Hand-over after the visit to the spraying contractors' co-operative

They spray rice, cotton and orchards on ground too wet or steep for tractors. They want a battery-powered agricultural spraying quadcopter, and we expect to sell 4,000 a year.

**Work.** It carries 50 kg or 50 L. Empty, with batteries, it should weigh 46 kg. With a full tank it hovers for 7 minutes on no more than 12.5 kW, because their field generators are sized for that. Peak lift is at least 1.6 times the loaded weight, for gusts. It sprays at up to 12 m/s, 20 L/min in all, over a swath of at least 5 m. The pilot sets drops from 60 to 400 micrometres in flight, and they would like that at every flow. It must notice obstacles 50 m ahead.

**Size.** In flight it stays within a 3.2 m square, which is the width of their landing tracks. For the road it must fit a 1.4 m square load bed. One person packs it without tools. The spraying equipment must also come off without tools, so that other equipment can go on.

**Batteries.** They already own 48 V, 20 Ah packs: 140 x 190 mm in plan, 292 mm high (320 over the handle), 6.7 kg. Each gives 200 A, or 360 A for 10 seconds. A pack slides down onto its own blade socket.

**Surroundings.** Pesticide, fertiliser dust and mud, then a pressure washer every evening: enclosures to IPX6K.

**Cost.** The factory cost should stay near 4,500 euros without batteries.

**Maker.** A farm-equipment builder with metal and plastics shops. Its plastics moulds have no unscrewing cores, and its moulds for hollow goods hold neither inserts nor split rings.

---

## What a hundred kilos in the air asks for

The brief's figures add up to 96 kg at take-off. My piece list comes to about 52 kg, plus 2 kg of wires and hoses, so I size for 104.5 kg, or 1,025 N. Each rotor then hovers at about 256 N. A peak of 455 N per rotor gives 4 x 455 / 1,025 = 1.78 times the weight.

Hover at 12.5 kW and 48 V draws 260 A. One pack gives 200 A, so there are two. All four rotors at their peak take about 660 A; the packs give 720 A for 10 seconds. Below 44 V that peak draws more, so a current limit for run-down packs has to be worked out.

## Rotors between the generator and the load bed

For a given lift, hover power falls as the rotor grows. I take 1,397 mm, with the motors 1,040 mm from the centre. A 1,200 mm rotor would need 12.5 x 1,397 / 1,200 = 14.6 kW, beyond the generator. A 1,500 mm rotor needs arms 73 mm longer, and the folded aircraft would then measure 1.40 m over its bumpers, which leaves no room in the load bed.

The motors lean 4 degrees about their arms, alternately. In hover the lean gives 256 x sin 4° x 1.04 = 18.6 N m of yaw per rotor, on top of the 16 N m of drag torque. It also brings the closest blade tips to about 55 mm apart.

## A spine with the packs at its flanks

Packs on top of a flat centre plate would raise the centre of gravity and cover the electronics. I use a narrow box, 120 x 94 x 1.7 mm and 520 mm long, with a cross beam of 100 x 90 x 2 mm through each end. The beams leave 300 mm between them, so a 190 mm pack drops in at each side, close to the middle.

All of this is 6061 box section, sawn, milled and drilled in jigs. Carbon fibre would be lighter, but the cost aim rules it out. Epoxy fills 0.3 mm of play a side where the sections cross. Eight M6 bolts run through sleeves, so that tightening does not crush the walls.

## Arms that fold round, not down

An arm reaches 830 mm from its hinge to its bumper, and the hinge stands 624 mm above the ground, so it cannot fold straight down. The arms swing 130 degrees about vertical pins instead, all the same way round, each along the next side of the aircraft.

The tube is 55 x 1.5 mm. Where it leaves its socket, peak thrust bends it with 455 N x 0.634 m = 288 N m. Its section modulus is 3,280 mm³, which gives 88 MPa against about 240 MPa yield. The cable slot near the motor sees about 55 MPa before any notch effect; fatigue there and at the socket's edge has yet to be calculated.

The socket is forged. The fork is milled from an extruded profile, then bonded and screwed into the beam. A 12 mm pin runs in two bronze bushes, and a bought toggle latch opposite it pulls the broad faces together. I estimate 1,700 N on the latch at full thrust and torque; it is rated at 3,200 N. Its U-bolt takes up wear.

On the road, nothing in the hinge would keep a folded arm from swinging out. A 5 m webbing strap with a cam buckle, packed in the box but not in the model yet, therefore goes round the four bumpers, between their lips. It takes 4.2 m to go round, and pulls the arms against their stops.

## Motors, blades and controllers

At 1,650 rpm a rotor needs 16 N m, and at 2,120 rpm 30 N m. A direct-drive outrunner rated at 18 N m, with a 30 N m peak, covers both without a gearbox, the second with nothing to spare; 1.6 times the weight needs about 27 N m. Its rotor runs in two 6003 bearings. Base and bell are die-cast aluminium, since 16,000 of each a year pay for dies.

The blades fold sideways but cannot flap, so in forward flight they tilt the bell once a turn, by an estimated ±50 N m. Four ribs under the bell's drum tie the propeller's screw bosses to the hub and the drum wall. This needs a fatigue test.

Blades are moulded glass-filled nylon, which suits the cost aim better than laid-up carbon. A 13 mm root moulded in one go would hold voids, so a core is moulded first and the rest over it. I still owe a sum for the wet nylon's fatigue and creep there.

Each speed controller sits on its arm, 170 mm inboard of the motor, where the rotor's wash cools its finned case and the phase leads stay short.

## From the tank to a spinning edge

Pressure nozzles would need changing for each drop size. An 80 mm ribbed disc under each rear arm sets drop size by its speed. Flinging 4.5 L/min off the rim at 16,000 rpm takes 0.075 kg/s x 1,675 rad/s x 0.04² m² = 0.2 N m, the motor's rating. At 11 L/min the same torque holds only about 6,500 rpm.

Two peristaltic pumps feed the discs. In each pump the chemical touches only the tube and its two hose unions, and a stopped pump shuts its line; an impeller pump would need a valve against dripping. A pump moves about 19.8 mL a turn, so 610 rpm gives 12 L/min, and I expect about 11 against the suction.

The tank is rotomoulded polyethylene with 2.5 mm walls. It holds 54 L to the brim. Its size scatters by about 1%, or 3 mm over the 312 mm bolt spacing. Solid brass inserts are therefore melted in and then drilled and tapped together in a jig. The filler necks are moulded apart and spin-welded on, and plastic threads are cut on the lathe.

## A spray module that lets go by hand

Tank, pumps and legs form one module under the platform. Two quarter-turn locks, 256 mm apart, pull it against six rubber buffers, two of them on posts 232 mm apart, against roll. Each lock is sized for 1,000 N. The hoses part at thumb-latch couplings on the legs, and the supply at one round plug. The legs are bent 28 x 1.5 mm aluminium tube.

## Copper, cables and a dry bay

The battery sockets bolt straight to two stacked copper busbars in the spine. A gasketed hood and foam bulkheads close this bay, and small valves drain it. Seals are still missing where the lock shafts pass its floor, and behind the battery sockets. Each arm's supply and signal wires pass through the hinge's bore. Delivery hoses run under the rear arms, outside the dry space, in ties that open by hand; fixed ones would have to be cut before a spray head could come off.

Flight computer, radars, cameras, antennas, pump drives and disc motors are bought. The plastic covers are moulded and come off with screws.

## Order of assembly and service

The bay is filled first; then the beams pass through from the side and are bonded. The nose goes on before the beams are bolted, because two of the eight bolts pass through it. The forks follow. Arms and spray module are built aside and fitted. Each motor is plugged into its controller on the bench. The remaining covers, propellers and batteries come last. In service, undoing the strainer's nut lets a valve shut the tank, so the strainer can be cleaned with the tank full.

## Check against the hand-over note

- **Payload 50 kg or 50 L:** the volume is met, with 54 L to the brim; lifting 50 kg is to be tested.
- **Empty mass 46 kg:** missed; about 54.5 kg, the price of metal sections and two full packs. Carbon fibre would break the cost aim, so I ask the co-operative: can it accept 8.5 kg more?
- **Peak lift 1.6:** 1.78 calculated at the heavier weight; to be tested.
- **7 minutes on 12.5 kW:** to be tested. The shafts take 4 x 16 N m x 173 rad/s = 11.1 kW, which leaves 11% for losses, themselves not yet worked out. The packs hold 1.92 kWh, and 7 minutes use 1.46.
- **12 m/s:** to be tested, with the bell's fatigue.
- **20 L/min:** about 22 expected; to be tested.
- **Drops of 60 to 400 micrometres at every flow:** missed. The finest drops end at about 9 L/min in all; the range itself is to be tested. Holding 16,000 rpm at 10 L/min a disc takes 0.167 x 1,675 x 0.04² = 0.45 N m, so heavier motors: does the co-operative need the finest drops above 9 L/min?
- **Swath 5 m:** to be tested.
- **Obstacles at 50 m:** the radar is rated to 80 m; to be tested.
- **3.2 m square in flight:** met, 2.89 m over the turning blades.
- **1.4 m square folded:** met, about 1.26 m over the bumpers, with the strap between their lips.
- **One person packs it:** to be tried, with the module lifted separately, since 41 kg remain without the packs.
- **No tools:** met for folding, and for taking off tank, pumps and legs; missed for the two spray heads, which stay screwed to the rear arms. Each head must hang from a hand-worked lock. A knob on its stud would have only 8 mm to the bracket's cheek, so bracket and lock have to be worked out together.
- **The customer's packs:** current met, 130 of 200 A each in hover; fit not shown. The pockets taper to 0.4 mm of play a side, which moulding scatter can use up, so they must be widened, and the sockets tried on a pack.
- **Pesticide, fertiliser dust and mud:** not shown. Solvents can swell the silicone pump tubes and crack the PC-ABS covers; both need soak tests, and another material if they fail.
- **IPX6K:** to be tested, once the bay has its missing seals.
- **Cost:** not costed; the pieces must be priced before release. Stock aluminium sections, moulded blades and shared parts on all four arms serve it.

Two risks stay. The arm leads have no fuses, because a blown one would drop the aircraft; the packs trip on a short instead. But they feed a fault of up to 400 A without tripping, enough to set a lead on fire, and a burnt lead drops the aircraft too. Each arm lead needs a fuse at the busbar, to be sized so that it carries the peak, 165 A at 48 V and more as the packs run down, and blows before the lead burns. The busbars have to be laid out anew for these fuses, since each plus lug stands only 20 mm from the minus lug beyond it. A lasting short from a data line to the battery would burn that line's surge protection, so each rotor also has its own throttle line.

The arm fuses, the spray heads' locks, the bay's missing seals, the wider battery pockets and the strap are not in the model below yet. I hold back its release until all of them are.

design.py (build123d, millimetres) builds the pieces and their assembly, and ends with product, the parts list, where each made piece names the folder of its shop programs. Its other words: bodies: what moves as one, the first standing still; joins: how the copies of a body hold; joints: a tree, each at 0 in the pose drawn; stops: copies that meet at the end of a range; followers: pushed along until they touch; order: each copy with the way it comes from, and how far; show: about six seconds of the product at work; carries: the load of its use; yearly: how many are made in a year; spec: the ratings, loads, sizes and flows of such a product; drives: what moves each axis; tools: tool points with their payload; balances: it walks, flies, swims or balances; harnesses: wires and cables with their ends, holds and runs, cut to length. Part 1 of 4:

FILE: design.py
"""Crop-spraying quadcopter with folding arms: a flight platform on a 50 L spray module.

The nose points to -y, the aircraft's left to +x. Arms count anticlockwise from the front left.
"""

import functools
import math

from build123d import *


# Skeleton
ARM_Z = 624  # arm axes above the feet
ARMS = ["front left", "rear left", "rear right", "front right"]
ARM_ANGLES = [-45, 45, 135, 225]
SPINS = [1, -1, 1, -1]  # 1: anticlockwise from above
ROTOR_ANGLES = [58, 310, 140, 114]  # blades from their arm
FRONT_ARMS, REAR_ARMS = [0, 3], [1, 2]
MOTOR_R = 1040
MOTOR_LEAN = 4  # about the arm, so that thrust helps yaw
MITRE_R = 304  # end of the beam
HINGE_R = 330  # mating faces of the fold
PIN_Y = 51  # fold axis beside the tube
FOLD = 130

# Platform, z from the arm axes
BEAM_Y, BEAM_W, BEAM_H, BEAM_CORNER = 200, 100, 90, 4
FRAME_WALL, BODY_WALL = 2, 1.7
BODY_W, BODY_L, BODY_CORNER = 120, 520, 2.5
BOND = 0.3  # play a side between sections as extruded; epoxy fills it in the jig, before the bolts are tightened
BODY_H = BEAM_H + 2 * (BODY_WALL + BOND)
DECK = BODY_H / 2
BAY_FLOOR = BODY_WALL - DECK
BAY_OPENING = (88, 192, 10)
BEAM_WINDOW = (84, 62, 12)
BEAM_BOLTS = [(x, y) for y in (-42, 42) for x in (-48, 48)]
BEAM_SLEEVE, BEAM_SLEEVE_HOLE, BEAM_FLOOR, PLAIN_WASHER = 9, 9.2, FRAME_WALL - BEAM_H / 2, 1.6  # sleeves go in from above and bear the bolts' preload
BULKHEAD_Y, BULKHEAD_T = BEAM_Y - BEAM_W / 2, 8
ARM_WAY, COAX_WAY = (26, -15, 14), (34, 16, 4)  # x, z and diameter of a cable's hole in a bulkhead
LEAD_WAYS = {"supply": (26, 27, 4.2), "radar": (15, 27, 4.2), "signals": (-13, 27, 5.4), "module": (-25, 25, 7)}
DRAINS, DRAIN_HOLE = [(44, 132), (-44, -132)], 6
SHELL_SCREWS = [(-90, 25), (90, 25)]
HOOD = (116, 212)
HOOD_T, GASKET_T, GASKET_GAP, FOAM_T, FOAM_GAP = 2.5, 1, 0.8, 2, 1.4
COVER_FOOT = 7  # round each screw of a cover: it sets the gasket's squeeze
NUT_HOLE, NUT_HEAD, CLINCH_HOLE = 6, 7.6, 5.4  # rivet nuts and clinch nuts M4
HOOD_SCREWS = [(x, y) for x in (-52, 52) for y in (-96, 0, 96)]
SHIELD_T, SHIELD_L = 2, 292
SHIELD_SCREWS = [(x, y) for x in (-44, 44) for y in (-105, 10, 105)]
LOCK_Y, LOCK_D, LOCK_PIN = 128, 10, 6  # quarter-turn module locks
BRIDGE_W, BRIDGE_T, BRIDGE_SCREW_X, LOCK_RING_SEAT = 42, 8, 51, 15.6
HANDLE_Z, HANDLE_H, HANDLE_PIN_Z = DECK + BRIDGE_T, 34, 12
HANDLE_STOPS, HANDLE_CATCH = [(-14, 3.63), (3.63, -14)], (20.8, 4.9)  # locked and open
BUFFERS = [(x, y) for x in (-26, 26) for y in (-74, 74)]
BUFFER_H, BUFFER_SPIGOT, BUFFER_SQUEEZE = 30, 24, 1
SIDE_BUFFER, SIDE_BUFFER_X, SIDE_SQUEEZE = (28, 30, 12), 116, 0.5
BATTERY = (140, 190, 292)  # 320 over its handle
BATTERY_X, BATTERY_Y, BATTERY_Z = 137, -45, -196
SOCKET_Z, SOCKET_NECK, SOCKET_EARS = -20.5, (36, 28), 42
PANEL_SCREWS = [(-70, 22), (0, 22), (70, 22)]
MINUS_Z, PLUS_Z, BAR_T = -26, -10, 2  # undersides of the busbars
MINUS_END, PLUS_END, MINUS_TAB, PLUS_TAB = 84, 64, 9, 26
LUG_X = 24
FUSE_AT, FUSE_SPAN, FUSE_TAG = (14, 10), 44, 0.8  # bolted on the plus busbar
INSERT_HOLES = {5: 6.4, 6: 8}  # for heat-set inserts M5 and M6
RETAINER = (104, 236)
TIE_X, TIE_Y, TIE_Z = 26, 130, -22
HUB_BOARD, HUB_Y, HUB_Z = (84, 84), 10, 10
HUB_SCREWS = [(x, y) for x in (-36, 36) for y in (-36, 36)]
BOARD_T = 1.6
SHELL_T = 2.2
NOSE_FRONT, NOSE_BACK, NOSE_HALF, NOSE_TOP, NOSE_FLOOR, NOSE_DRAFT = -340, -172, 108, 80, -68, 2
CANOPY_SCREWS = [(x, y) for x in (-80, 80) for y in (-192, -258)]
CANOPY_POST = 72
CANOPY_KNOTS = [(86, -338, 0), (107, -314, 0), (107, -174, 0), (84, -336, 56), (105, -312, 58), (104, -177, 86), (64, -320, 70), (84, -296, 76), (86, -188, 98), (40, -270, 94), (44, -194, 106)]
TAIL_KNOTS = [(140, 172, -70), (140, 260, -70), (70, 292, -70), (134, 178, 66), (134, 254, 62), (68, 286, 56), (96, 188, 88), (96, 240, 84), (52, 268, 78)]
SHELL_CORNER = 8
NOSE_WAIST, NOSE_BROW = -296, (22, 36)  # the folded front right arm lies under the brow
RADAR_Z, CAMERA_X, CAMERA_Z = -52, 76, -48
RADAR_SCREW_X, RADAR_SCREW_Z, RADAR_LEAD_Z = 34, -38, -42
LEAD_HOLE, LEAD_HOLE_D = (-58, -276), 16
COMPUTER, COMPUTER_Y, COMPUTER_PAD = (116, 76, 24), -222, 10
COVER_SCREWS = [-90, -60]  # on the arm's axis, from the hinge face
COVER_H, COVER_TOP, ANTENNA_X, COAX_X = 32, 3, -24, -40

# Arm, x from the hinge face
TUBE_D, TUBE_WALL, TUBE_START = 55, 1.5, 6
TUBE_SEAT = TUBE_D + 0.05  # bored, then slit
FORK_H, FORK_HALF, FORK_DEPTH = 88, 38, 73
TENON_H, TENON_X, TENON_END = BEAM_H - 2 * (FRAME_WALL + BOND), MITRE_R - HINGE_R, -71.5  # the fork's part in the beam; its shoulders stop on the mitre
FORK_SCREWS = [(x, y) for x in (-66, -37) for y in (-31, 31)]
LUG_R, TONGUE_H, PIN_D, BUSH_D, BUSH_FLANGE = 12, 52, 12, 14, 1
FORK_GAP = TONGUE_H + 2 * BUSH_FLANGE + 0.2
CABLE_BORE, CABLE_EDGE = 50, 1.5
ARM_SEAL_X, ARM_SEAL_T = 50, 12
SOCKET_L, SOCKET_FLANGE, FORGE_DRAFT = 76, (68, 90, 9), 3
SOCKET_CLAMP_X, SOCKET_CLAMP_Z, SOCKET_SPOT = [34, 62], 35, 7
SOCKET_KEY_X, SOCKET_KEY_Z = 40, -37.5
SLIT, SLIT_SAW, SLIT_END = 2, 63, (42, 53)
LATCH_SEAT, HOOK_X, HOOK_H, HOOK_TIP, HOOK_LIP = 36, -10, 22, 56, 4
LATCH_REACH, LATCH_PIVOT, LATCH_BAIL, LATCH_HOLES = 30, (0, 0, 12), (-14, 0, 11), [-25, -44]  # toggle latch 100 x 45; full thrust and torque put 1700 N on it
LATCH_T, LATCH_W, LATCH_WIRE = 2, 22, 6
LATCH_X, LATCH_OPEN = HOOK_X + LATCH_REACH, 75

# Arm tip, x from the motor's axis
SEAT_FROM, SEAT_TO, SEAT_TOP, SEAT_FLANGE = -56, 54, 84, 4
SEAT_EAR, SEAT_PAD, SEAT_KEY_X = 8, 34, 36
SEAT_CLAMP_X, SEAT_CLAMP_Z = [-42, -4, 34], -37
SEAT_PORTS = [34, 62]
MOTOR_SCREWS = [(x, y) for x in (-16, 16) for y in (-40, 40)]
MOTOR_DOWELS = [(0, -40), (0, 40)]
TUBE_L = MOTOR_R + SEAT_TO - HINGE_R - TUBE_START
ESC_X, ESC, ESC_DECK, ESC_CEILING, ESC_TOP = -170, (168, 80), 34, 64, 74
ESC_RIM = ESC_DECK + GASKET_GAP
ESC_CLAMP_X, ESC_CLAMP_Y = 70, 34
ESC_SCREWS = [(i * ESC_CLAMP_X, j * ESC_CLAMP_Y) for i in (-1, 1) for j in (-1, 1)]
ESC_BOARD, ESC_NOTCH, ESC_BOARD_Z = (156, 72), (63, 27), 61
PEDESTAL, PAD_T, PAD_GAP, PAD_LAP = (46, 68, 4, 35), 1, 0.75, 18  # under the switches; milled with the board's bosses, so that the pad is squeezed by a quarter
ESC_BOARD_SCREWS = [(x, side * y) for x, y in ((-73, 22.5), (4, 31.5), (68, 22.5)) for side in (-1, 1)]
ESC_SLOT_X, ESC_SLOT = -38, (56, 28)  # cable way from the tube
SUPPLY_X, SUPPLY_PITCH, SUPPLY_SOCKET = -41, 11, (9, 9, 10)  # the board's sockets for 6 mm bullet plugs
PHASE_SOCKET_X, PHASE_SOCKET = 59, (12, 9, 17)
PHASE_Z, PHASE_PITCH, PHASE_X, PHASE_SLOT = 47, 11, -63, (56, 14)

# Motor, z from its foot
MOTOR_D, GUARD_H, BELL_D, BELL_TOP = 162, 30, 150, 76
STATOR_D, STATOR_BORE, STATOR_Z, STACK, SLOTS, POLES = 136, 106, 14, 27, 36, 42
AIR_GAP, RING_BORE, RING_D, RING_Z, RING_TOP = 0.6, 143.2, 148, 12, 46
SHAFT_D, BEARING_D, BEARING_W, BEARING_Z = 17, 35, 10, [9, 38]  # 6003
HUB_TOP, BEARING_SEAT = BEARING_Z[1] + BEARING_W, BEARING_D - 0.02  # N7
SHAFT_END, SPIGOT_D, SPIGOT_H = BEARING_Z[0] + 0.3, 22, 4
PROP_SCREWS = [(x, y) for x in (-15, 15) for y in (-15, 15)]
PLATE_T, WASHER_T, ROOT_T, BLADE_PIVOT, BLADE_PIN = 5, 1, 13, 45, 10
BLADE_Z = BELL_TOP + PLATE_T + WASHER_T + ROOT_T / 2
PLATE_GAP = ROOT_T + 2 * WASHER_T
PROP_TOP = BELL_TOP + 2 * PLATE_T + PLATE_GAP
PROP_D = 1397
BLADE_CAMBER, NECK_FULL, NECK_BLEND = 0.075, 0.3, 72  # the section starts nearly square and blends into the aerofoil
BLADE_SWING = (-109, 111)  # until the root meets a spacer
CORE_ROWS, CORE_COVER, CORE_SHARE, CORE_HALF, CORE_EYE, CORE_PIP = 13, 4, 1 / 3, 13, 16, (6, 4, 0)  # the blade's first shot
LOOP_T, LOOP_W, LOOP_H, LOOP_CROWN, LOOP_ANGLE, LOOP_BEND, LOOP_END, LOOP_HOLE = 1, 18, 22, 10, 60, 6, 55, BLADE_PIN + 0.4
# x from the pivot, leading edge, chord, thickness, pitch angle, rise
BLADE_ROWS = [(18, 16.4, 32.8, 12.6, 0, 0), (45, 19, 42, 12.8, 9, 0), (90, 30, 76, 10.4, 21, 2), (140, 40, 110, 7.8, 22.5, 5), (220, 38, 102, 6.4, 18.5, 10), (330, 32, 86, 5.2, 14.5, 17), (450, 25, 69, 4.2, 11.5, 25), (570, 17, 54, 3.2, 10, 33), (630, 11, 43, 2.6, 9, 37), (PROP_D / 2 - BLADE_PIVOT, 2, 26, 2, 9, 39)]

# Spray module
MODULE_Y, BAR_Y = -44, 257  # middle of the legs; cross bars either side of it
KEEL, KEEL_WALL = (90, 25), 1.5
KEEL_TOP = ARM_Z - DECK - SHIELD_T - BUFFER_H
KEEL_Z = KEEL_TOP - KEEL[1]
BAR, BAR_WALL, BAR_L = 32, 1.8, 344
BAR_Z = KEEL_Z - BAR / 2
BARS = [MODULE_Y - BAR_Y, MODULE_Y + BAR_Y]
KEEL_FROM, KEEL_TO, KEEL_BOLT_X, KEEL_EYE = BARS[0] - BAR / 2, 262, 34, 34
HOOK_PLATE, HOOK_PIN_L = (86, 52, 4), 24
LEG_D, LEG_WALL, LEG_BEND = 28, 1.5, 60
LEG_CORNERS = [(105, BAR_Y, BAR_Z), (240, BAR_Y, BAR_Z), (326, 488, LEG_D / 2), (322, 268, LEG_D / 2), (310, 135, 118)]
LEG_X, LEG_RISE = LEG_CORNERS[-1][0], LEG_CORNERS[-1][2]
TIE_ROD_D, TIE_ROD_WALL = 20, 1.5
CLAMP_BOLTS = [(23, -26), (23, 26), (-34, -20), (-34, 20)]
CLAMP_GAP, CLAMP_FLANGE = 0.5, 4.5
TERRAIN_X, TERRAIN_SCREW_X, TERRAIN_SEAT = 150, 22, TIE_ROD_D / 2 + 2
HANGER_X, HANGER_H, TOWER_TOP = 156, 50, BAR_Z - BAR / 2  # four moulded towers with brass inserts carry the tank, the front pair under hangers
SLEEVE_HOLE, SLEEVE_L = 8.1, BAR - BAR_WALL  # sleeves go in through one wall and bear the bolts; those of the tank bolts pin the legs
HANGERS = [(x, y) for y in BARS for x in (-HANGER_X, HANGER_X)]
TOWERS = [(HANGERS[:2], TOWER_TOP - HANGER_H), (HANGERS[2:], TOWER_TOP)]
HANGER_INSERT, TANK_INSERT = (24, 16), (16, 16)  # diameter and length of the front and the rear pair
INSERT_THREAD, INSERT_CORE = 10, 12  # depths of their M6 thread and its core hole
TANK_WALL, TANK_CORNER, TANK_BLEND = 2.5, 14, 6
# Centres of the tank's rounded corners, left half: front band, shoulders, widest line, belly
TANK_KNOTS = [(180, -376, 316), (192, -368, 368), (238, -288, 352), (286, -168, 466), (310, -168, 416), (332, -104, 320), (332, 200, 310), (304, 160, 454), (312, -60, 462), (190, 238, 310), (190, 234, 432), (236, -224, 246), (306, -34, 284), (122, -346, 198), (122, -176, 184), (122, 60, 262)]
SUMP_KNOTS = [(110, -250, 200), (170, -130, 236), (110, 90, 284), (28, -110, 164), (28, 24, 164)]
WELLS = [(432, 310, -91, 298), (400, 150, 96, 324), (256, 200, 220, 326)]  # width, length, y, floor: room for batteries and pumps; leaves 54 L
WELL_DRAINS, WELL_DRAIN_D, WELL_DRAIN_Z = [(-170, 16), (170, 16)], 18, 262  # moulded through from the batteries' well to the belly
FILLER, FILLER_D, FILLER_BORE, FILLER_TOP, CAP_D, CAP_H = (278, 82), 116, 100, 562, 124, 76
NECK_H, NECK_BORE, FILLER_PITCH, FILLER_GRIP = 40, 105, 6, 21
CAP_CORE, CAP_RELIEF = FILLER_D - FILLER_PITCH, 9
NECK_Z = FILLER_TOP - NECK_H
OUTLET_Y, OUTLET_D, OUTLET_Z, OUTLET_BORE, OUTLET_PILOT = 8, 40, 132, 20, 2.5
STRAINER_D, STRAINER_PITCH, STRAINER_GRIP, STRAINER_DEPTH, ELBOW_BACK = 48, 2, 16, 60, -21
VALVE_D, VALVE_SEAT, VALVE_Y, VALVE_L = 25, 24.9, 10, 16  # self-closing cartridge ahead of the strainer
SEAL_T, SEAL_GAP = 2, 1.6
STRAINER_Z, STRAINER_L, STRAINER_SPIGOT_X, STRAINER_SPIGOT_L, ADAPTER_T = 112, 96, 10, 24, 2.5
LEVEL, LEVEL_Z = (22, 12, 28), 24.5  # in the saddle under the sump
HOSE_D, HOSE_BORE, BARBED_L = 14, 10, 16
CUFF_D, CLIP_AT, CLIP_W = 15, -11, 6  # a hose on its barbs, and the ear clip between them
BARBS = [(5.2, -BARBED_L), (5.2, -11), (5.8, -11), (5.2, -5), (5.8, -5), (4.9, 0)]  # radius, z from the tip: for hose of 10 bore
HOSE_TIES, HOSE_TIE_Z = [130, 380], -(TUBE_D + HOSE_D) / 2 - 2  # under a rear arm
COUPLER_D, COUPLER_OUT, COUPLER_IN, COUPLER_AT = 18, 38, (0, 30, -18), 0.385  # down each rear leg, where the hose parts with the module
COUPLER_Z = -(LEG_D + COUPLER_D) / 2 - 2

# Pumps, z from the face of their bracket
PUMP_X, PUMP_Y, PUMP_Z = 100, 266, 460
BRACKET_T, BRACKET_BEND, BRACKET_W, BRACKET_LOW, BRACKET_LIP, BRACKET_BOLT_Y = 2, 2, 256, 402, 34, 244
TRACK_R, PUMP_FLOOR, PUMP_H, PUMP_WALL, PUMP_MOUTH = 45, 3, 48, 3, 70
PUMP_TUBE, PUMP_BORE, ROLLER_D, ROLLER_L, ROLLER_R = 17, 12, 22, 28, 29.8  # the rollers squeeze the tube's two walls from 5 to 4.2
ROLLER_SEAT, ROLLER_SEAT_L, ROLLER_PIN_L = 15.94, 5, ROLLER_L + 4  # bearing 625
GUIDE_Z, GUIDE_T, GUIDE_LAND = 8, 3, 0.3
ROLLER_Z = GUIDE_Z + GUIDE_T + GUIDE_LAND
TUBE_Z, TUBE_R = ROLLER_Z + ROLLER_L / 2, TRACK_R - PUMP_TUBE / 2
PUMP_SHAFT, PUMP_FLAT, PUMP_PILOT = 8, 3, 25
PUMP_SCREWS = [(x, y) for x in (-12.5, 12.5) for y in (-12.5, 12.5)]
PUMP_COVER_SCREWS = [(-36, 36), (36, 36), (-51, -50), (51, -50)]
UNION_L, PORT_X, PORT_D = 24, 34, PUMP_BORE + 2
DRIVER_BOARD, DRIVER_Y, DRIVER_Z, DRIVER_COVER = (60, 64), 14, 10, (70, 102, 48)
DRIVER_SCREWS = [(x, y) for x in (-25, 25) for y in (-27, 27)]
DRIVER_COVER_SCREWS = [(x, y) for x in (-39, 39) for y in (-30, 30)]
DRIVER_HOLE, DRIVER_HOLE_D = (0, -33), 16

# Atomizers, z up the stalk from the face of its bracket
STALK_AT, STALK_LEAN = (-18, 0, -66), 12
STALK_TOP, STALK_END, STALK_D, STALK_FOOT_D = -20, -286, 30, 44
STALK_SHEET, STALK_BEND = 2, 2
HEAD_T, FEED_X, FEED_TOP, HEAD_SCREW_Y, SPINNER_SCREW_Y = 3, -31, 20, 27, 12.5
DISC_D, DISC_Z, DISC_HUB = 80, -28, 12  # z from the stalk's end
SPINNER_L, SPINNER_NOSE = 60, 18  # the liquid cools the disc motor through its nose
STALK_HOLE_Z, STALK_HOLE_D = -48, 10


# Features that many pieces share

CUT, KEEP = Mode.SUBTRACT, Mode.INTERSECT
SIDE = Plane.XZ  # sketch in x and z; heights run toward -y
END = Plane.YZ  # sketch in y and z; heights run along x


def tan(angle):
    return math.tan(math.radians(angle))


def polar(radius, angle):
    return radius * math.cos(math.radians(angle)), radius * math.sin(math.radians(angle))


def outline(corners):
    """A flat face through corners (x, y) or (x, y, radius)."""
    points = [Vector(*c[:2]) for c in corners]
    if sum(a.cross(b).Z for a, b in zip(points, points[1:] + points[:1])) < 0:
        return outline(corners[::-1])
    turns = []
    for k, (corner, p) in enumerate(zip(corners, points)):
        if len(corner) < 3 or not corner[2]:
            turns.append([p])
            continue
        back, on = (points[k - 1] - p).normalized(), (points[(k + 1) % len(points)] - p).normalized()
        half = math.acos(back.dot(on)) / 2
        reach = corner[2] / math.tan(half)
        turns.append([p + back * reach, p + (back + on).normalized() * (corner[2] / math.sin(half) - corner[2]), p + on * reach])
    edges = []
    for turn, following in zip(turns, turns[1:] + turns[:1]):
        if len(turn) == 3:
            edges.append(Edge.make_three_point_arc(*turn))
        if (following[0] - turn[-1]).length > 1e-6:
            edges.append(Edge.make_line(turn[-1], following[0]))
    return Face(Wire(edges))


def both_sides(corners):
    """The corners of the half at +x, and their mirror image."""
    return list(corners) + [(-c[0], *c[1:]) for c in corners[::-1]]


def oblong(w, h, r=0, x=0, y=0):
    return outline([(x + i * w / 2, y + j * h / 2, r) for i, j in ((-1, -1), (1, -1), (1, 1), (-1, 1))])


def prism(face, z0, z1, draft=0, on=Plane.XY, mode=Mode.ADD):
    """Extrudes a face from height z0 to z1 over a plane; with draft it narrows toward z1."""
    solid = extrude(face, amount=abs(z1 - z0), dir=(0, 0, 1), taper=draft, mode=Mode.PRIVATE)
    add(on * Pos(0, 0, z0) * (solid if z1 > z0 else solid.mirror(Plane.XY)), mode=mode)


def rounds(d, z0, z1, at=((0, 0),), draft=0, on=Plane.XY, mode=Mode.ADD):
    """Round bosses of diameter d at z0; with draft they narrow toward z1."""
    high, solids = abs(z1 - z0), []
    for x, y in at:
        foot = Plane((x, y, z0), z_dir=(0, 0, z1 - z0))
        solids.append(on * (Solid.make_cone(d / 2, d / 2 - high * tan(draft), high, foot) if draft else Solid.make_cylinder(d / 2, high, foot)))
    add(solids, mode=mode)


def holes(d, z0, z1, at=((0, 0),), draft=0, on=Plane.XY):
    rounds(d, z0, z1, at, draft, on, CUT)


def turned(profile, mode=Mode.ADD):
    """Revolves corners (radius, z) about z."""
    revolve(Plane.XZ * outline(profile), Axis.Z, mode=mode)


def faceted(knots, radius):
    """A symmetric body of flat facets, its edges rounded about the knots."""
    with BuildPart() as body:
        ConvexPolyhedron(both_sides(knots))
        offset(amount=radius, kind=Kind.ARC)
    return body.part


def flatted(d, flat):
    """The section of a shaft with one flat."""
    with BuildSketch() as section:
        Circle(d / 2)
        with Locations((flat + d / 2, 0)):
            Rectangle(d, d, mode=CUT)
    return section.face()


def nut_seats(z, at, way=1, on=Plane.XY):
    """Countersunk holes for rivet nuts in a wall whose face at z looks up (1) or down (-1)."""
    holes(NUT_HOLE, z, z - 3 * way, at, on=on)
    holes(NUT_HEAD, z, z - way, at, 45, on)


def barbed_spigot(tip):
    """A barbed hose spigot on its stub, not yet bored."""
    with BuildPart() as part:
        turned([(0, 0), (6.2, 0), (6.05, tip - BARBED_L), *[(r, tip + z) for r, z in BARBS], (0, tip)])
    return part.part


def lozenge(length, width, end):
    return outline(both_sides([(14, -width / 2, 10), (length / 2, -end / 2, 4), (length / 2, end / 2, 4), (14, width / 2, 10)]))


def ring(bore, d, high):
    with BuildPart() as part:
        rounds(d, 0, high)
        holes(bore, 0, high)
    return part.part


def flat_piece(face, thickness, hole=0, at=(), window=None):
    """A board, gasket or pad."""
    with BuildPart() as part:
        prism(face, 0, thickness)
        if hole:
            holes(hole, 0, thickness, at)
        if window:
            prism(window, 0, thickness, mode=CUT)
    return part.part


# Flight platform

MITRE_X = MITRE_R * math.sqrt(2) - BEAM_Y  # half a beam's length along its middle
BODY_BOLTS = [(x, y + side * BEAM_Y) for side in (-1, 1) for x, y in BEAM_BOLTS]
BEAM_SEAT, BEAM_SEAT_Y = (BEAM_W + 2 * BOND, BEAM_H + 2 * BOND, BEAM_CORNER), BEAM_Y + BOND  # the windows' inner edges locate the beams
FUSE_SCREWS = [(FUSE_AT[0] + side * FUSE_SPAN / 2, FUSE_AT[1]) for side in (-1, 1)]
LOCKS = [(0, -LOCK_Y), (0, LOCK_Y)]
BRIDGE_SCREWS = both_sides([(BRIDGE_SCREW_X, y) for _, y in LOCKS])
BRIDGE_PINS = [*HANDLE_STOPS, HANDLE_CATCH]
SOCKET_SCREWS = [(-SOCKET_EARS, SOCKET_Z), (SOCKET_EARS, SOCKET_Z)]
NOSE_SCREWS = [(x, -BEAM_Y - y) for x, y in SHELL_SCREWS]
TAIL_SCREWS = [(x, BEAM_Y + y) for x, y in SHELL_SCREWS]
NOSE_FACE = Plane((0, NOSE_WAIST, 0), (1, 0, 0), (0, -1, -tan(NOSE_DRAFT)))
RADAR_SCREWS = both_sides([(RADAR_SCREW_X, RADAR_SCREW_Z)])
RADAR_THREADS, TERRAIN_THREADS = both_sides([(RADAR_SCREW_X, RADAR_SCREW_Z - RADAR_Z)]), both_sides([(TERRAIN_SCREW_X, 0)])
CAMERAS = both_sides([(-CAMERA_X, CAMERA_Z)])
NOSE_HOLES = [(4.6, RADAR_SCREWS), (8.4, CAMERAS), (12, [(0, RADAR_LEAD_Z)])]
NOSE_WAY = (92, 76, 8, 0, -6)  # within the main body's bore
NOSE_RIM = [(-350, 52), (-160, 79)]  # y, z
CANOPY_RIM = [(-360, 32), (-322, 32), (-306, 58), (-292, 63), (-236, 74), (-216, 66), (-150, 76)]  # arched over the side vents
AIR_INLET, AIR_OUTLET = [(72, 20), (62, 58, 5)], [(54, 60), (46, 88, 5)]  # x, z: the draught runs along the computer's fins
GRILLE = [(9, 9, 2, x, 45.5) for x in range(-52, 53, 13)]
NOSE_DRAINS = [(-20, -276), (20, -276)]
TAIL_RIM = [(150, DECK + 0.3), (251, DECK + 0.3), (258, -DECK - 3), (320, -DECK - 3)]


def on_beam(points):
    """Points of a fork, as they lie at both ends of a beam."""
    return both_sides([((HINGE_R + x - y) / math.sqrt(2), (HINGE_R + x + y) / math.sqrt(2) - BEAM_Y) for x, y in points])


BEAM_NUTS = SHELL_SCREWS + on_beam([(x, 0) for x in COVER_SCREWS])


def bar_screws(end):
    """A busbar's lugs: one for each arm, then the hub board's return."""
    return [(LUG_X, -end), (LUG_X, end), (-LUG_X, end), (-LUG_X, -end), (0, end)]


BAR_POSTS = [(bar_screws(MINUS_END), MINUS_Z), (bar_screws(PLUS_END)[:4] + FUSE_SCREWS[:1], PLUS_Z), (FUSE_SCREWS[1:], PLUS_Z + BAR_T)]


def trim(rim, z):
    """Takes off all between a rim, seen from the side, and height z."""
    prism(outline([*rim, (rim[-1][0], z), (rim[0][0], z)]), -200, 200, on=END, mode=CUT)


def screw_wells(at, floor, top, d=11, on=Plane.XY):
    """Hollows the pillars through which a cover is screwed down."""
    holes(d + 2 * (top - floor - 2.5) * tan(1.5), top, floor + 2.5, at, 1.5, on)
    holes(4.5, floor, floor + 2.5, at, on=on)


def pillars(at, floor, top, d=15, on=Plane.XY):
    """Leaves pillars for screw wells standing in a cover's room."""
    holes(d + 2 * (top - floor) * tan(1.5), top, floor, at, 1.5, on)


def make_main_body():
    with BuildPart() as body:
        with BuildSketch(SIDE):
            RectangleRounded(BODY_W, BODY_H, BODY_CORNER)
            RectangleRounded(BODY_W - 2 * BODY_WALL, BODY_H - 2 * BODY_WALL, BODY_CORNER - BODY_WALL, mode=CUT)
        extrude(amount=BODY_L / 2, both=True)
        for side in (-1, 1):
            prism(oblong(*BEAM_SEAT, side * BEAM_SEAT_Y), -BODY_W, BODY_W, on=END, mode=CUT)
            nut_seats(side * BODY_W / 2, [(BATTERY_Y + y, z) for y, z in SOCKET_SCREWS + PANEL_SCREWS], side, END)
        prism(oblong(*SOCKET_NECK, 4, BATTERY_Y, SOCKET_Z), -BODY_W, BODY_W, on=END, mode=CUT)
        prism(oblong(*BAY_OPENING), 0, DECK, mode=CUT)
        holes(6.6, -DECK, DECK, BODY_BOLTS)
        holes(BEAM_SLEEVE_HOLE, 0, DECK, BODY_BOLTS)
        holes(DRAIN_HOLE, 0, -DECK, DRAINS)
        holes(LOCK_D + 0.3, -DECK, DECK, LOCKS)
        nut_seats(DECK, HOOD_SCREWS + BRIDGE_SCREWS)
        holes(4.5, 0, -DECK, SHIELD_SCREWS)
    return body.part


def make_beam():
    with BuildPart() as beam:
        with BuildSketch(END):
            RectangleRounded(BEAM_W, BEAM_H, BEAM_CORNER)
            RectangleRounded(BEAM_W - 2 * FRAME_WALL, BEAM_H - 2 * FRAME_WALL, BEAM_CORNER - FRAME_WALL, mode=CUT)
        extrude(amount=MITRE_X + BEAM_W, both=True)
        prism(outline(both_sides([(MITRE_X + 60, -60), (MITRE_X - 60, 60)])), -BEAM_H, BEAM_H, mode=KEEP)
        prism(oblong(*BEAM_WINDOW), -BEAM_W, BEAM_W, on=SIDE, mode=CUT)
        holes(6.4, -BEAM_H, BEAM_H, on_beam(FORK_SCREWS))
        holes(6.6, -BEAM_H, BEAM_H, BEAM_BOLTS)
        holes(BEAM_SLEEVE_HOLE, 0, BEAM_H, BEAM_BOLTS)
        nut_seats(BEAM_H / 2, BEAM_NUTS)
        holes(12, 0, BEAM_H, on_beam([(COAX_X, 0)]))
    return beam.part


def bulkhead(*ways):
    """Shuts one end of the power bay and is bonded to the beam. Drawn free."""
    with BuildPart() as wall:
        prism(oblong(BODY_W - 2 * BODY_WALL + 1, BODY_H - 2 * BODY_WALL + 1, 2), 0, BULKHEAD_T)
        for x, z, d in both_sides([ARM_WAY, COAX_WAY]) + list(ways):
            holes(d, 0, BULKHEAD_T, [(x, z)])
    return wall.part


def make_front_bulkhead():
    return bulkhead(*LEAD_WAYS.values())


def make_rear_bulkhead():
    return bulkhead()


def make_dust_cover():
    """Closes the sharp end of a beam's mitre beside the fork."""
    leg = MITRE_R - (BEAM_Y - BEAM_W / 2 + FRAME_WALL) * math.sqrt(2) - FORK_HALF
    with BuildPart() as cover:
        prism(outline([(0, 0, 3), (0, leg, 3), (-leg, 0, 3)]), -TENON_H / 2 - BOND, TENON_H / 2 + BOND)
        prism(outline([(-2, 2, 2), (-2, leg - 5, 2), (5 - leg, 2, 2)]), TENON_H / 2 + BOND, 2 - TENON_H / 2, 0.5, mode=CUT)
    return cover.part


def make_hinge_cover():
    """Lies on a beam's end and carries an antenna."""
    wells = [(x, 0) for x in COVER_SCREWS]
    plan = outline([(-110, -10, 14), (-76, -44, 20), (-8, -44, 20), (-8, 44, 20), (-76, 44, 20), (-110, 10, 14)])
    with BuildPart() as cover:
        prism(plan, 0, COVER_H, 8)
        fillet(cover.edges().group_by(Axis.Z)[-1], 6)
        with BuildPart(mode=CUT) as room:
            prism(Face(plan.wire().offset_2d(-2)), 0, COVER_H - COVER_TOP, 8)
            fillet(room.edges().group_by(Axis.Z)[-1], 4)
            pillars(wells, 0, COVER_H, 14)
        screw_wells(wells, 0, COVER_H, 10)
        holes(8.2, COVER_H - COVER_TOP, COVER_H, [(ANTENNA_X, 0)])
    return cover.part


def make_nose():
    plan = outline(both_sides([(86, NOSE_FRONT, 14), (NOSE_HALF, -315, 14), (NOSE_HALF, NOSE_BACK, 14)]))
    step, (low, high) = -BODY_L / 2 - 0.5, NOSE_BROW
    waist = outline([*[(NOSE_WAIST - z * tan(NOSE_DRAFT), z, r) for z, r in ((-100, 0), (low, 10))], (NOSE_FRONT - 3, high + 1), (NOSE_FRONT - 3, -100)])
    with BuildPart() as nose:
        for wall, mode in ((0, Mode.ADD), (SHELL_T, CUT)):
            with BuildPart(mode=mode) as tub:
                prism(Face(plan.wire().offset_2d(-wall)) if wall else plan, NOSE_TOP, NOSE_FLOOR + wall, NOSE_DRAFT)
                fillet(tub.edges().group_by(Axis.Z)[0], 6 - wall)
                prism(outline([(step - wall, DECK + wall, 1 + wall), (0, DECK + wall), (0, -100), (step - wall - 2.6, -100)]), -BODY_W, BODY_W, on=END, mode=CUT)
                prism(Face(waist.wire().offset_2d(wall)) if wall else waist, -BODY_W, BODY_W, on=END, mode=CUT)
        trim(NOSE_RIM, 120)
        rounds(9, DECK + SHELL_T, CANOPY_POST, CANOPY_SCREWS, 1)
        holes(3.5, CANOPY_POST, DECK + SHELL_T, CANOPY_SCREWS, 0.5)
        rounds(11, DECK, BEAM_H / 2, NOSE_SCREWS, 2)
        holes(4.6, DECK + SHELL_T, BEAM_H / 2, NOSE_SCREWS, 1)
        holes(BEAM_SLEEVE_HOLE + 0.2, DECK, DECK + SHELL_T, BODY_BOLTS[:2])
        prism(oblong(*NOSE_WAY), -step - 1, -step + 8, on=SIDE, mode=CUT)
        for d, at in NOSE_HOLES:
            holes(d, -NOSE_WAIST, -NOSE_WAIST - 6, at, on=SIDE)
        holes(LEAD_HOLE_D, NOSE_FLOOR, NOSE_FLOOR + SHELL_T, [LEAD_HOLE])
        holes(DRAIN_HOLE, NOSE_FLOOR, NOSE_FLOOR + SHELL_T, NOSE_DRAINS)
        for slot in GRILLE:
            prism(oblong(*slot), -NOSE_FRONT, -NOSE_FRONT - 5, on=SIDE, mode=CUT)
    return nose.part


def make_canopy():
    with BuildPart() as canopy:
        add(faceted(CANOPY_KNOTS, SHELL_CORNER))
        with BuildPart(mode=CUT):
            add(faceted(CANOPY_KNOTS, SHELL_CORNER - SHELL_T))
            pillars(CANOPY_SCREWS, CANOPY_POST, 120)
        screw_wells(CANOPY_SCREWS, CANOPY_POST, 120)
        trim(CANOPY_RIM, -20)
        prism(outline(both_sides(AIR_INLET)), -NOSE_FRONT - 10, -NOSE_FRONT + 10, on=SIDE, mode=CUT)
        prism(outline(both_sides(AIR_OUTLET)), -NOSE_BACK - 10, -NOSE_BACK + 4, on=SIDE, mode=CUT)
    return canopy.part


def make_tail_cover():
    with BuildPart() as cover:
        add(faceted(TAIL_KNOTS, SHELL_CORNER))
        with BuildPart(mode=CUT):
            add(faceted(TAIL_KNOTS, SHELL_CORNER - 2))
            pillars(TAIL_SCREWS, BEAM_H / 2, 110)
        screw_wells(TAIL_SCREWS, BEAM_H / 2, 110)
        with BuildPart(mode=CUT):
            prism(outline([*TAIL_RIM, (TAIL_RIM[-1][0], -100), (TAIL_RIM[0][0], -100)]), -200, 200, on=END)
            holes(20, 0, 110, TAIL_SCREWS)
    return cover.part


def make_central_hood():
    w, l, r = BAY_OPENING
    with BuildPart() as hood:
        prism(oblong(*HOOD, 8), 0, HOOD_T, 2)
        prism(oblong(w + 4, l + 4, r + 4), HOOD_T, 16, 12)
        fillet(hood.edges().group_by(Axis.Z)[-1], 6)
        with BuildPart(mode=CUT) as room:
            prism(oblong(w + 1, l + 1, r + 2.5), 0, 14, 12)
            fillet(room.edges().group_by(Axis.Z)[-1], 4)
        rounds(COVER_FOOT, 0, -FOAM_GAP, HOOD_SCREWS)
        holes(4.6, -FOAM_GAP, HOOD_T, HOOD_SCREWS, 1)
    return hood.part


def make_hood_gasket():
    return flat_piece(oblong(*HOOD, 8), FOAM_T, COVER_FOOT + 0.2, HOOD_SCREWS, oblong(*BAY_OPENING))


SHIELD_RIM = both_sides([(80, -DECK), (190, BATTERY_Z + 70), (260, BATTERY_Z + 70)])  # x, z


def make_bottom_shield():
    """A bridge under the main body, with a pocket for a battery at each side."""
    w, l = BATTERY[0] + 4, BATTERY[1] + 4
    with BuildPart() as shield:
        prism(oblong(2 * BATTERY_X - w - 1, SHIELD_L, 6), -DECK, -DECK - SHIELD_T)
        for side in (-1, 1):  # ribs from pocket to pocket
            prism(oblong(2 * BATTERY_X - w + 20, 2.4, 0, 0, BATTERY_Y + side * (l / 2 - 2)), -DECK - SHIELD_T, -DECK - 24, 0.6)
        for side in (-1, 1):
            prism(oblong(w + 4, l + 4, 12, side * BATTERY_X, BATTERY_Y), -DECK, BATTERY_Z - 2.5, 0.6)
            prism(oblong(w, l, 10, side * BATTERY_X, BATTERY_Y), -DECK, BATTERY_Z, 0.6, mode=CUT)
            for y in (-41, 41):  # drains
                prism(oblong(100, 68, 12, side * BATTERY_X, BATTERY_Y + y), BATTERY_Z, BATTERY_Z - 3, mode=CUT)
            prism(outline([(side * x, z) for x, z in SHIELD_RIM[:3] + [(260, 0), (80, 0)]]), -200, 200, on=SIDE, mode=CUT)
        rounds(34, -DECK - SHIELD_T, -DECK - SHIELD_T - 8, BUFFERS, 1)  # module mounts
        holes(30.6, -DECK - SHIELD_T - 8, -DECK - SHIELD_T, BUFFERS, 3)
        holes(4.5, -DECK, -DECK - SHIELD_T, SHIELD_SCREWS)
        holes(LOCK_D + 1, -DECK, -DECK - SHIELD_T, LOCKS)
        holes(14, -DECK, -DECK - SHIELD_T, DRAINS)
    return shield.part


def make_side_panel():
    """Guides a battery and hooks over its shoulder."""
    shoulder, face = BATTERY_Z + BATTERY[2] + 0.2, BATTERY_X - BATTERY[0] / 2 - BODY_W / 2
    with BuildPart() as panel:
        prism(outline(both_sides([(104, 0, 4), (104, 44, 4), (18, 44, 8), (15, shoulder + 22, 6)])), 0, 3, 1)
        for side in (-1, 1):
            prism(oblong(2.4, 40, 0.8, side * (BATTERY[1] / 2 + 1.4), 22), 3, 26, 0.6)
        for x in (-10, -5, 0, 5, 10):  # the barb's ribs, with their lead-in
            with BuildPart():
                prism(outline([(shoulder - 0.1, 3), (shoulder, face + 3), (shoulder + 1, face + 3), (shoulder + 16, 3)]), x - 2, x + 2, on=END)
                prism(oblong(2, 60, 0, x, shoulder), 3, 12, 1, mode=KEEP)
        holes(4.5, 0, 3, PANEL_SCREWS)
    return panel.part


def make_wire_retainer():
    """Insulating floor of the bay: posts for busbars and hub board, fingers for cable ties.."""
    top, half = BAY_FLOOR + 2, RETAINER[1] / 2
    board = [(x, y + HUB_Y) for x, y in HUB_SCREWS]
    with BuildPart() as retainer:
        prism(oblong(*RETAINER, 4), BAY_FLOOR, top)
        for side in (-1, 1):
            for x in (-TIE_X, TIE_X):
                with BuildPart():
                    finger = [(half - 4, top), (half - 1, TIE_Z), (TIE_Y + 10, TIE_Z), (TIE_Y + 10, TIE_Z - 3), (half + 2, TIE_Z - 3), (half, BAY_FLOOR), (half - 4, BAY_FLOOR)]
                    prism(outline([(side * y, z) for y, z in finger]), x - 8, x + 8, on=END)
                    prism(oblong(14, 400, 0, x), BAY_FLOOR, TIE_Z, 4, mode=KEEP)
        for at, z in BAR_POSTS:
            rounds(13.6, top, z, at, 1)
            holes(8.4, BAY_FLOOR, z - 12, at, 1)
            holes(INSERT_HOLES[5], z, z - 10, at, 0.55)
        rounds(11, top, HUB_Z, board, 2)
        holes(7, BAY_FLOOR, HUB_Z - 13, board, 2)
        holes(2.5, HUB_Z, HUB_Z - 10, board, 0.6)
        rounds(8.4, top, top + 13, SHIELD_SCREWS, 1)
        holes(3.6, BAY_FLOOR, top + 13, SHIELD_SCREWS, 0.6)
    return retainer.part


def make_minus_busbar():
    side = [(33, -MINUS_END - 7, 3), (33, 7 - MINUS_END, 3), (15, 7 - MINUS_END, 3), (15, FUSE_AT[1] - 22, 3), (22, FUSE_AT[1] - 12, 3), (22, FUSE_AT[1] + 12, 3), (15, FUSE_AT[1] + 22, 3), (15, MINUS_END - 7, 3), (33, MINUS_END - 7, 3), (33, MINUS_END + 7, 3)]
    with BuildPart() as bar:
        prism(outline(both_sides(side)), 0, BAR_T)
        holes(5.5, 0, BAR_T, bar_screws(MINUS_END) + both_sides([(MINUS_TAB, BATTERY_Y)]))
        holes(14, 0, BAR_T, FUSE_SCREWS[:1])
    return bar.part


def make_plus_busbar():
    side = [(33, -PLUS_END - 7, 3), (33, BATTERY_Y + 7, 3), (15, BATTERY_Y + 7, 3), (15, PLUS_END - 7, 3), (33, PLUS_END - 7, 3), (33, PLUS_END + 7, 3)]
    with BuildPart() as bar:
        prism(outline(both_sides(side)), 0, BAR_T)
        holes(5.5, 0, BAR_T, BAR_POSTS[1][0] + both_sides([(PLUS_TAB, BATTERY_Y)]))
    return bar.part


def make_hub_board():
    return flat_piece(oblong(*HUB_BOARD, 3), BOARD_T, 3.2, HUB_SCREWS)


def make_computer_pad():
    return flat_piece(oblong(76, 70, 5), COMPUTER_PAD)


def handle_moulding():
    """Its wings reach down to the stops and the catch on the bridge.."""
    with BuildPart() as handle:
        prism(outline(both_sides([(17, 0), (18, 15, 4), (30, 18, 4), (31, HANDLE_H)])), -3, 3, on=END)
        prism(outline(both_sides([(1.48, 0), (2, HANDLE_H)])), -40, 40, on=SIDE, mode=KEEP)
        rounds(18.6, HANDLE_H, 0, draft=1)
        holes(LOCK_D + 0.4, 0, 20, draft=0.55)
        holes(12, HANDLE_H, 23, draft=1)
    return handle.part


def make_handle():
    with BuildPart() as handle:
        add(handle_moulding())
        holes(4, -10, 10, [(0, HANDLE_PIN_Z)], on=END)
    return handle.part


def make_handle_bridge():
    """Takes a lock's pull, 1000 N at full thrust, to the main body's walls."""
    with BuildPart() as bridge:
        prism(lozenge(BODY_W - 2, BRIDGE_W, 16), 0, BRIDGE_T)
        holes(LOCK_D + 0.3, 0, BRIDGE_T)
        holes(LOCK_RING_SEAT, 0, 3, draft=45)
        holes(4.5, 0, BRIDGE_T, both_sides([(BRIDGE_SCREW_X, 0)]))
        holes(3.97, 0, BRIDGE_T, BRIDGE_PINS)
    return bridge.part


LOCK_PIN_Z = KEEL_TOP - LOCK_PIN / 2 - ARM_Z
LOCK_FROM, LOCK_TO = LOCK_PIN_Z - 9, HANDLE_Z + 19


def make_handle_shaft():
    with BuildPart() as shaft:
        rounds(LOCK_D, LOCK_FROM, LOCK_TO)
        chamfer(shaft.edges().filter_by(GeomType.CIRCLE), 1)
        holes(3.98, -10, 10, [(0, HANDLE_Z + HANDLE_PIN_Z)], on=SIDE)
        holes(LOCK_PIN - 0.02, -10, 10, [(0, LOCK_PIN_Z)], on=END)
    return shaft.part


def make_module_buffer():
    """Drawn free: the locks keep it squeezed. A bead holds it in the keel.."""
    r, top = BUFFER_SPIGOT / 2, BUFFER_H + BUFFER_SQUEEZE
    with BuildPart() as buffer:
        turned([(9.5, -5), (r - 0.7, -5), (r + 0.5, -2.4), (r + 0.2, -KEEL_WALL), (r + 0.2, 0), (15, 0), (14.8, top, 1), (0, top), (0, BUFFER_H - 4), (9, BUFFER_H - 4, 2)])
    return buffer.part


MOUNT_TOP = ARM_Z - BEAM_H / 2 - BAR_Z - SIDE_BUFFER[2] + SIDE_SQUEEZE


def make_module_mount():
    """A stiff post on the rear cross bar."""
    foot, half, lip = BAR / 2 + 3, SIDE_BUFFER[0] / 2, SIDE_BUFFER[1] / 2 + 0.1
    with BuildPart() as mount:
        for side in (-1, 1):
            with BuildPart():
                prism(outline(both_sides([(foot, -foot, 5), (foot, MOUNT_TOP + 3, 1), (lip, MOUNT_TOP + 3, 1), (lip, MOUNT_TOP)])), 0, side * half, 0.6)
                prism(oblong(BAR + 0.4, BAR + 0.4, 3), side * half, 0, 0.6, mode=CUT)
                for x in (-8.6, 8.6):
                    prism(oblong(15, MOUNT_TOP - foot - 3.5, 3, x, (MOUNT_TOP + foot - 3.5) / 2), side * half, 0, 0.6, mode=CUT)
    return mount.part


def make_side_buffer():
    """Drawn free."""
    return flat_piece(oblong(*SIDE_BUFFER[:2], 3), SIDE_BUFFER[2])


# Arms

FOLD_AXIS = (0, PIN_Y)
SOCKET_D = 68
LATCH_SCREWS = [(LATCH_X - x, 0) for x in LATCH_HOLES]
SOCKET_CLAMPS = [(x, SOCKET_CLAMP_Z) for x in SOCKET_CLAMP_X]
SEAT_CLAMPS = [(x, SEAT_CLAMP_Z) for x in SEAT_CLAMP_X]


def folded(x, y):
    """Where a point of the arm lies when the arm is folded."""
    spot = Vector(x, y - PIN_Y).rotate(Axis.Z, FOLD)
    return spot.X, spot.Y + PIN_Y


def fork_section():
    """The fork's extruded section: a channel with screw bosses, the pin's lug with the stop nose, and the latch's hook."""
    edge = SOCKET_FLANGE[0] / 2
    stop = [folded(x, edge - x * tan(FORGE_DRAFT)) for x in (1, 8)]
    with BuildSketch() as section:
        add(outline([(-FORK_DEPTH + 6, -FORK_HALF), (0, -FORK_HALF), (0, FORK_HALF), (-FORK_DEPTH + 6, FORK_HALF), (-FORK_DEPTH + 6, FORK_HALF - 2.5), (-38, FORK_HALF - 2.5), (-36, FORK_HALF - 5), (-7.5, FORK_HALF - 8.5, 4), (-6, 2.5 - FORK_HALF, 8), (-FORK_DEPTH + 6, 2.5 - FORK_HALF)]))
        for x, y in FORK_SCREWS:
            add(oblong(11, 12.5, 3, x, math.copysign(FORK_HALF - 6.25, y)))
        with Locations(FOLD_AXIS):
            Circle(LUG_R)
        add(outline([(-24, FORK_HALF - 1), (0, FORK_HALF - 1), FOLD_AXIS, (1 - LUG_R, PIN_Y + 4)]))
        add(outline([(LUG_R - 1, PIN_Y + 2), *stop, (-1, PIN_Y + LUG_R - 1)]))
        add(outline([(HOOK_X, 1 - FORK_HALF), (HOOK_X, 3.8 - HOOK_TIP, LATCH_WIRE / 2), (HOOK_X - HOOK_LIP, 3.8 - HOOK_TIP, 0.8), (HOOK_X - HOOK_LIP, -HOOK_TIP, 1), (-2, -HOOK_TIP, 4), (0, -FORK_HALF), (0, 1 - FORK_HALF)]))
    return section.face()

def make_hinge_fork():
    with BuildPart() as fork:
        extrude(fork_section(), amount=FORK_H / 2, both=True)
        prism(oblong(60, 40, 0, 0, FORK_HALF + 20), -FORK_GAP / 2, FORK_GAP / 2, mode=CUT)
        for side in (-1, 1):
            prism(oblong(30, 20, 0, 0, -FORK_HALF - 10), side * HOOK_H / 2, side * FORK_H, mode=CUT)
        holes(CABLE_BORE, -12, 0, on=END)
        holes(CABLE_BORE + 2 * CABLE_EDGE, 0, -2 * CABLE_EDGE, draft=45, on=END)
        holes(PIN_D, -FORK_H, FORK_H, [FOLD_AXIS])
        for side in (-1, 1):
            face = TENON_H / 2
            step = [(TENON_X, FORK_H), (TENON_X, face), (TENON_END + 1, face), (TENON_END - 1, face - 2), (TENON_END - 1, FORK_H)]
            prism(outline([(x, side * z) for x, z in step]), -50, 50, on=SIDE, mode=CUT)
            holes(6, side * face, side * (face - 13), FORK_SCREWS)
            holes(5, side * face, side * (face - 16), FORK_SCREWS)
        holes(PIN_D + 1, FORK_H / 2, FORK_H / 2 - 1, [FOLD_AXIS], 45)
    return fork.part


def socket_forging():
    """The arm socket before machining; the dies part at the hinge face."""
    w, h, t = SOCKET_FLANGE
    with BuildPart() as forging:
        prism(oblong(w, h, 10), 0, t, FORGE_DRAFT, END)
        prism(oblong(w, h, 10), 0, -1, FORGE_DRAFT, END)
        rounds(SOCKET_D, 0, SOCKET_L, draft=FORGE_DRAFT, on=END)
        prism(oblong(24, 30, 6, 0, 29.9), 0, SOCKET_L - 3, FORGE_DRAFT, END)  # clamp rib
        prism(oblong(18, 24, 4, 0, -29), 0, SOCKET_KEY_X + 10, FORGE_DRAFT, END)  # locating screw's rib
        prism(oblong(20, 24, 5, -29.98, 0), 0, SOCKET_L - 1, FORGE_DRAFT, END)  # latch pad
        with BuildPart():  # web of the tongue
            prism(outline([(0, 22), (40, 22), (10, PIN_Y + 4), (0, PIN_Y + 4)]), -20, 20)
            prism(oblong(200, 36), 0, 42, FORGE_DRAFT, END, KEEP)
        with BuildPart():
            rounds(2 * LUG_R, -30, 30, [FOLD_AXIS])
            prism(outline([(x, s * (TONGUE_H / 2 + 1.7 - abs(x) * tan(FORGE_DRAFT))) for s in (1, -1) for x in (-14 * s, 0, 14 * s)]), -80, 0, on=SIDE, mode=KEEP)
        holes(TUBE_D - 2, SOCKET_L, 32, draft=FORGE_DRAFT, on=END)
        holes(CABLE_BORE - 2, -1, 28, draft=FORGE_DRAFT, on=END)
    return forging.part


def make_arm_socket():
    with BuildPart() as socket:
        add(socket_forging())
        prism(oblong(4, 72, 0, -2, 0), -50, 50, mode=CUT)  # mating face
        holes(TUBE_SEAT, SOCKET_L, TUBE_START, on=END)
        holes(TUBE_SEAT + 1.6, SOCKET_L, SOCKET_L - 1, draft=45, on=END)
        holes(CABLE_BORE, 0, TUBE_START, on=END)
        holes(CABLE_BORE + 2 * CABLE_EDGE, 0, 2 * CABLE_EDGE, draft=45, on=END)
        for side in (-1, 1):
            holes(2 * LUG_R + 2, side * TONGUE_H / 2, side * 30, [FOLD_AXIS])
        holes(BUSH_D, -30, 30, [FOLD_AXIS])
        prism(oblong(200, 40), LATCH_SEAT, 50, on=SIDE, mode=CUT)
        holes(5, LATCH_SEAT, 20, LATCH_SCREWS, on=SIDE)
        holes(6, -45, -20, [(SOCKET_KEY_X, 0)])
        holes(12, -45, SOCKET_KEY_Z, [(SOCKET_KEY_X, 0)])
        holes(10, 30, SOCKET_SPOT, SOCKET_CLAMPS, on=SIDE)
        holes(5.5, SOCKET_SPOT, 0, SOCKET_CLAMPS, on=SIDE)
        holes(5, 0, -14, SOCKET_CLAMPS, on=SIDE)
        with BuildSketch(SIDE):
            with Locations((SLIT_END[0] + 50, SLIT_END[1])):
                SlotCenterToCenter(100, SLIT_SAW)
        extrude(amount=SLIT / 2, both=True, mode=CUT)
    return socket.part


PIN_L, PIN_HEAD, PIN_NECK = FORK_H + 5, (17, 3), 10
PIN_GROOVE = -FORK_H - 0.2  # for an E-clip DIN 6799 10


def make_hinge_pin():
    r, (head, high) = PIN_D / 2 - 0.02, PIN_HEAD
    with BuildPart() as pin:
        turned([(0, high), (head / 2 - 0.5, high), (head / 2, high - 0.5), (head / 2, 0), (r, 0), (r, PIN_GROOVE), (PIN_NECK / 2, PIN_GROOVE), (PIN_NECK / 2, PIN_GROOVE - 1.3), (r, PIN_GROOVE - 1.3), (r, 1 - PIN_L), (r - 1, -PIN_L), (0, -PIN_L)])
    return pin.part


TUBE_TIP = TUBE_L - SEAT_TO  # the motor's axis along the tube
TUBE_SLOT_X = TUBE_TIP + ESC_X + ESC_SLOT_X
TUBE_KEYS = [(SOCKET_KEY_X - TUBE_START, -90), (TUBE_TIP + SEAT_KEY_X, MOTOR_LEAN), (TUBE_TIP + SEAT_KEY_X, 180 - MOTOR_LEAN)]


def make_arm_tube():
    """The motor seat's locating screw takes one of two holes, which sets the motor's lean."""
    with BuildPart() as tube:
        with BuildSketch(END):
            Circle(TUBE_D / 2)
            Circle(TUBE_D / 2 - TUBE_WALL, mode=CUT)
        extrude(amount=TUBE_L)
        prism(oblong(*ESC_SLOT, 10, TUBE_SLOT_X), 0, TUBE_D, mode=CUT)
        for x, angle in TUBE_KEYS:
            holes(6.1, 0, TUBE_D, on=Plane((x, 0, 0), z_dir=(0, *polar(1, angle))))
    return tube.part


def make_arm_seal():
    """Shuts the tube's root, and holds the harness in the middle of the fold."""
    return ring(ARM_WAY[2], TUBE_D - 2 * TUBE_WALL + 1, ARM_SEAL_T)


def make_tube_plug():
    """Shuts the tube's tip, so that tube and speed controller are one dry room."""
    with BuildPart() as plug:
        rounds(TUBE_D - 2 * TUBE_WALL + 1, 0, ARM_SEAL_T)
    return plug.part


def seat_section():
    """A ring for the tube under a hollow tower for the motor."""
    r, under = TUBE_D / 2 + 2.2, SEAT_TOP - SEAT_FLANGE
    with BuildSketch() as section:
        add(outline(both_sides([(r - 0.1, 0), (r - 0.1, under, 2), (46, under, 1), (46, SEAT_TOP, 1)])))
        add(outline(both_sides([(r - 2, 14, 1), (r - 2, under + 2, 2)])), mode=CUT)
        Circle(r)
        RectangleRounded(2 * SEAT_PAD, 12, 1)
        add(oblong(2 * SEAT_EAR, 20, 1.5, 0, -33))
        add(oblong(2, under + 3 - SEAT_PORTS[1], 0, 0, (under + 3 + SEAT_PORTS[1]) / 2))
        add(oblong(4, 6, 0, 0, r + 1))
        with Locations([(0, z) for z in SEAT_PORTS]):
            Circle(3.8)
            Circle(1.65, mode=CUT)
        Circle(TUBE_D / 2 - 0.4, mode=CUT)
    return section.face()


def make_motor_seat():
    with BuildPart() as seat:
        prism(seat_section(), SEAT_FROM, SEAT_TO, on=END)
        holes(TUBE_SEAT, SEAT_FROM, SEAT_TO, on=END)
        holes(TUBE_SEAT + 1.6, SEAT_FROM, SEAT_FROM + 1, draft=45, on=END)
        prism(oblong(SLIT, 30, 0, 0, -35), SEAT_FROM, SEAT_TO, on=END, mode=CUT)
        holes(6.6, SEAT_TOP, SEAT_TOP - SEAT_FLANGE, MOTOR_SCREWS)
        holes(4.1, SEAT_TOP, SEAT_TOP - SEAT_FLANGE, MOTOR_DOWELS)
        holes(6, -SEAT_PAD, SEAT_PAD, [(SEAT_KEY_X, 0)], on=SIDE)
        holes(5.5, 0, SEAT_EAR, SEAT_CLAMPS, on=SIDE)
        holes(5, 0, -SEAT_EAR, SEAT_CLAMPS, on=SIDE)
    return seat.part


def make_seat_cover():
    """Closes the tower toward the speed controller.."""
    with BuildPart() as cover:
        prism(outline(both_sides([(30, 18), (30, SEAT_TOP - 1, 3)])), 0, 2)
        holes(TUBE_D + 1, 0, 2)
        holes(4.5, 0, 2, [(0, SEAT_PORTS[0])])
    return cover.part


def make_tip_cap():
    """Bumper with a lip at top and bottom; y is up, z outward."""
    wells = [(0, z) for z in SEAT_PORTS]
    crown = outline([(-70, -10), (90, -10), (90, 54), (68, 68, 7), (54, 54, 10), (-34, 52, 10), (-50, 62, 7), (-70, 50)])
    with BuildPart() as cap:
        for wall, mode in ((0, Mode.ADD), (2, CUT)):
            with BuildPart(mode=mode):
                prism(oblong(68 - 2 * wall, 142 - 2 * wall, 18 - wall, y=9), 0, 70, 2)
                prism(Face(crown.wire().offset_2d(-wall)) if wall else crown, -40, 40, on=END, mode=KEEP)
                if wall:
                    pillars(wells, 0, 70, 13)
        screw_wells(wells, 0, 70, 9)
    return cap.part


def make_controller_saddle():
    with BuildPart() as saddle:
        prism(oblong(ESC[0] + 2, ESC[1] + 2, 9), 1, ESC_DECK, 1.5)
        with BuildPart(mode=CUT):
            prism(oblong(ESC[0] - 2, ESC[1] - 2, 7), 1, ESC_DECK - 2, 1.5)
            for x in (-ESC_CLAMP_X, ESC_CLAMP_X):  # ribs that ride on the tube
                prism(oblong(2.4, 100, 0, x), ESC_DECK, 1, 0.6, mode=CUT)
            prism(oblong(ESC_SLOT[0] + 7, ESC_SLOT[1] + 5, 12.5, ESC_SLOT_X - 1), ESC_DECK, 1, 0.6, mode=CUT)  # collar, bedded in sealant
            for x, y in ESC_SCREWS:
                prism(oblong(9.4, 14, 4, x, y + math.copysign(2.3, y)), ESC_DECK, 1, 0.6, mode=CUT)
        holes(TUBE_D, -100, 100, on=END)
        holes(5.2, ESC_DECK, 1, ESC_SCREWS, 0.6)
        prism(oblong(*ESC_SLOT, 10, ESC_SLOT_X), ESC_DECK, 10, 0.6, mode=CUT)
    return saddle.part


def make_controller_clamp():
    with BuildPart() as clamp:
        with BuildSketch(END):
            Circle(TUBE_D / 2 + 3)
            Rectangle(2 * ESC_CLAMP_Y + 20, 9)
            Circle(TUBE_D / 2, mode=CUT)
        extrude(amount=10, both=True)
        prism(oblong(16, 2 * ESC_CLAMP_Y + 14, 4), 0, -40, 1.5, mode=KEEP)
        holes(4.7, 0, -4.5, [(0, -ESC_CLAMP_Y), (0, ESC_CLAMP_Y)], 1)
    return clamp.part
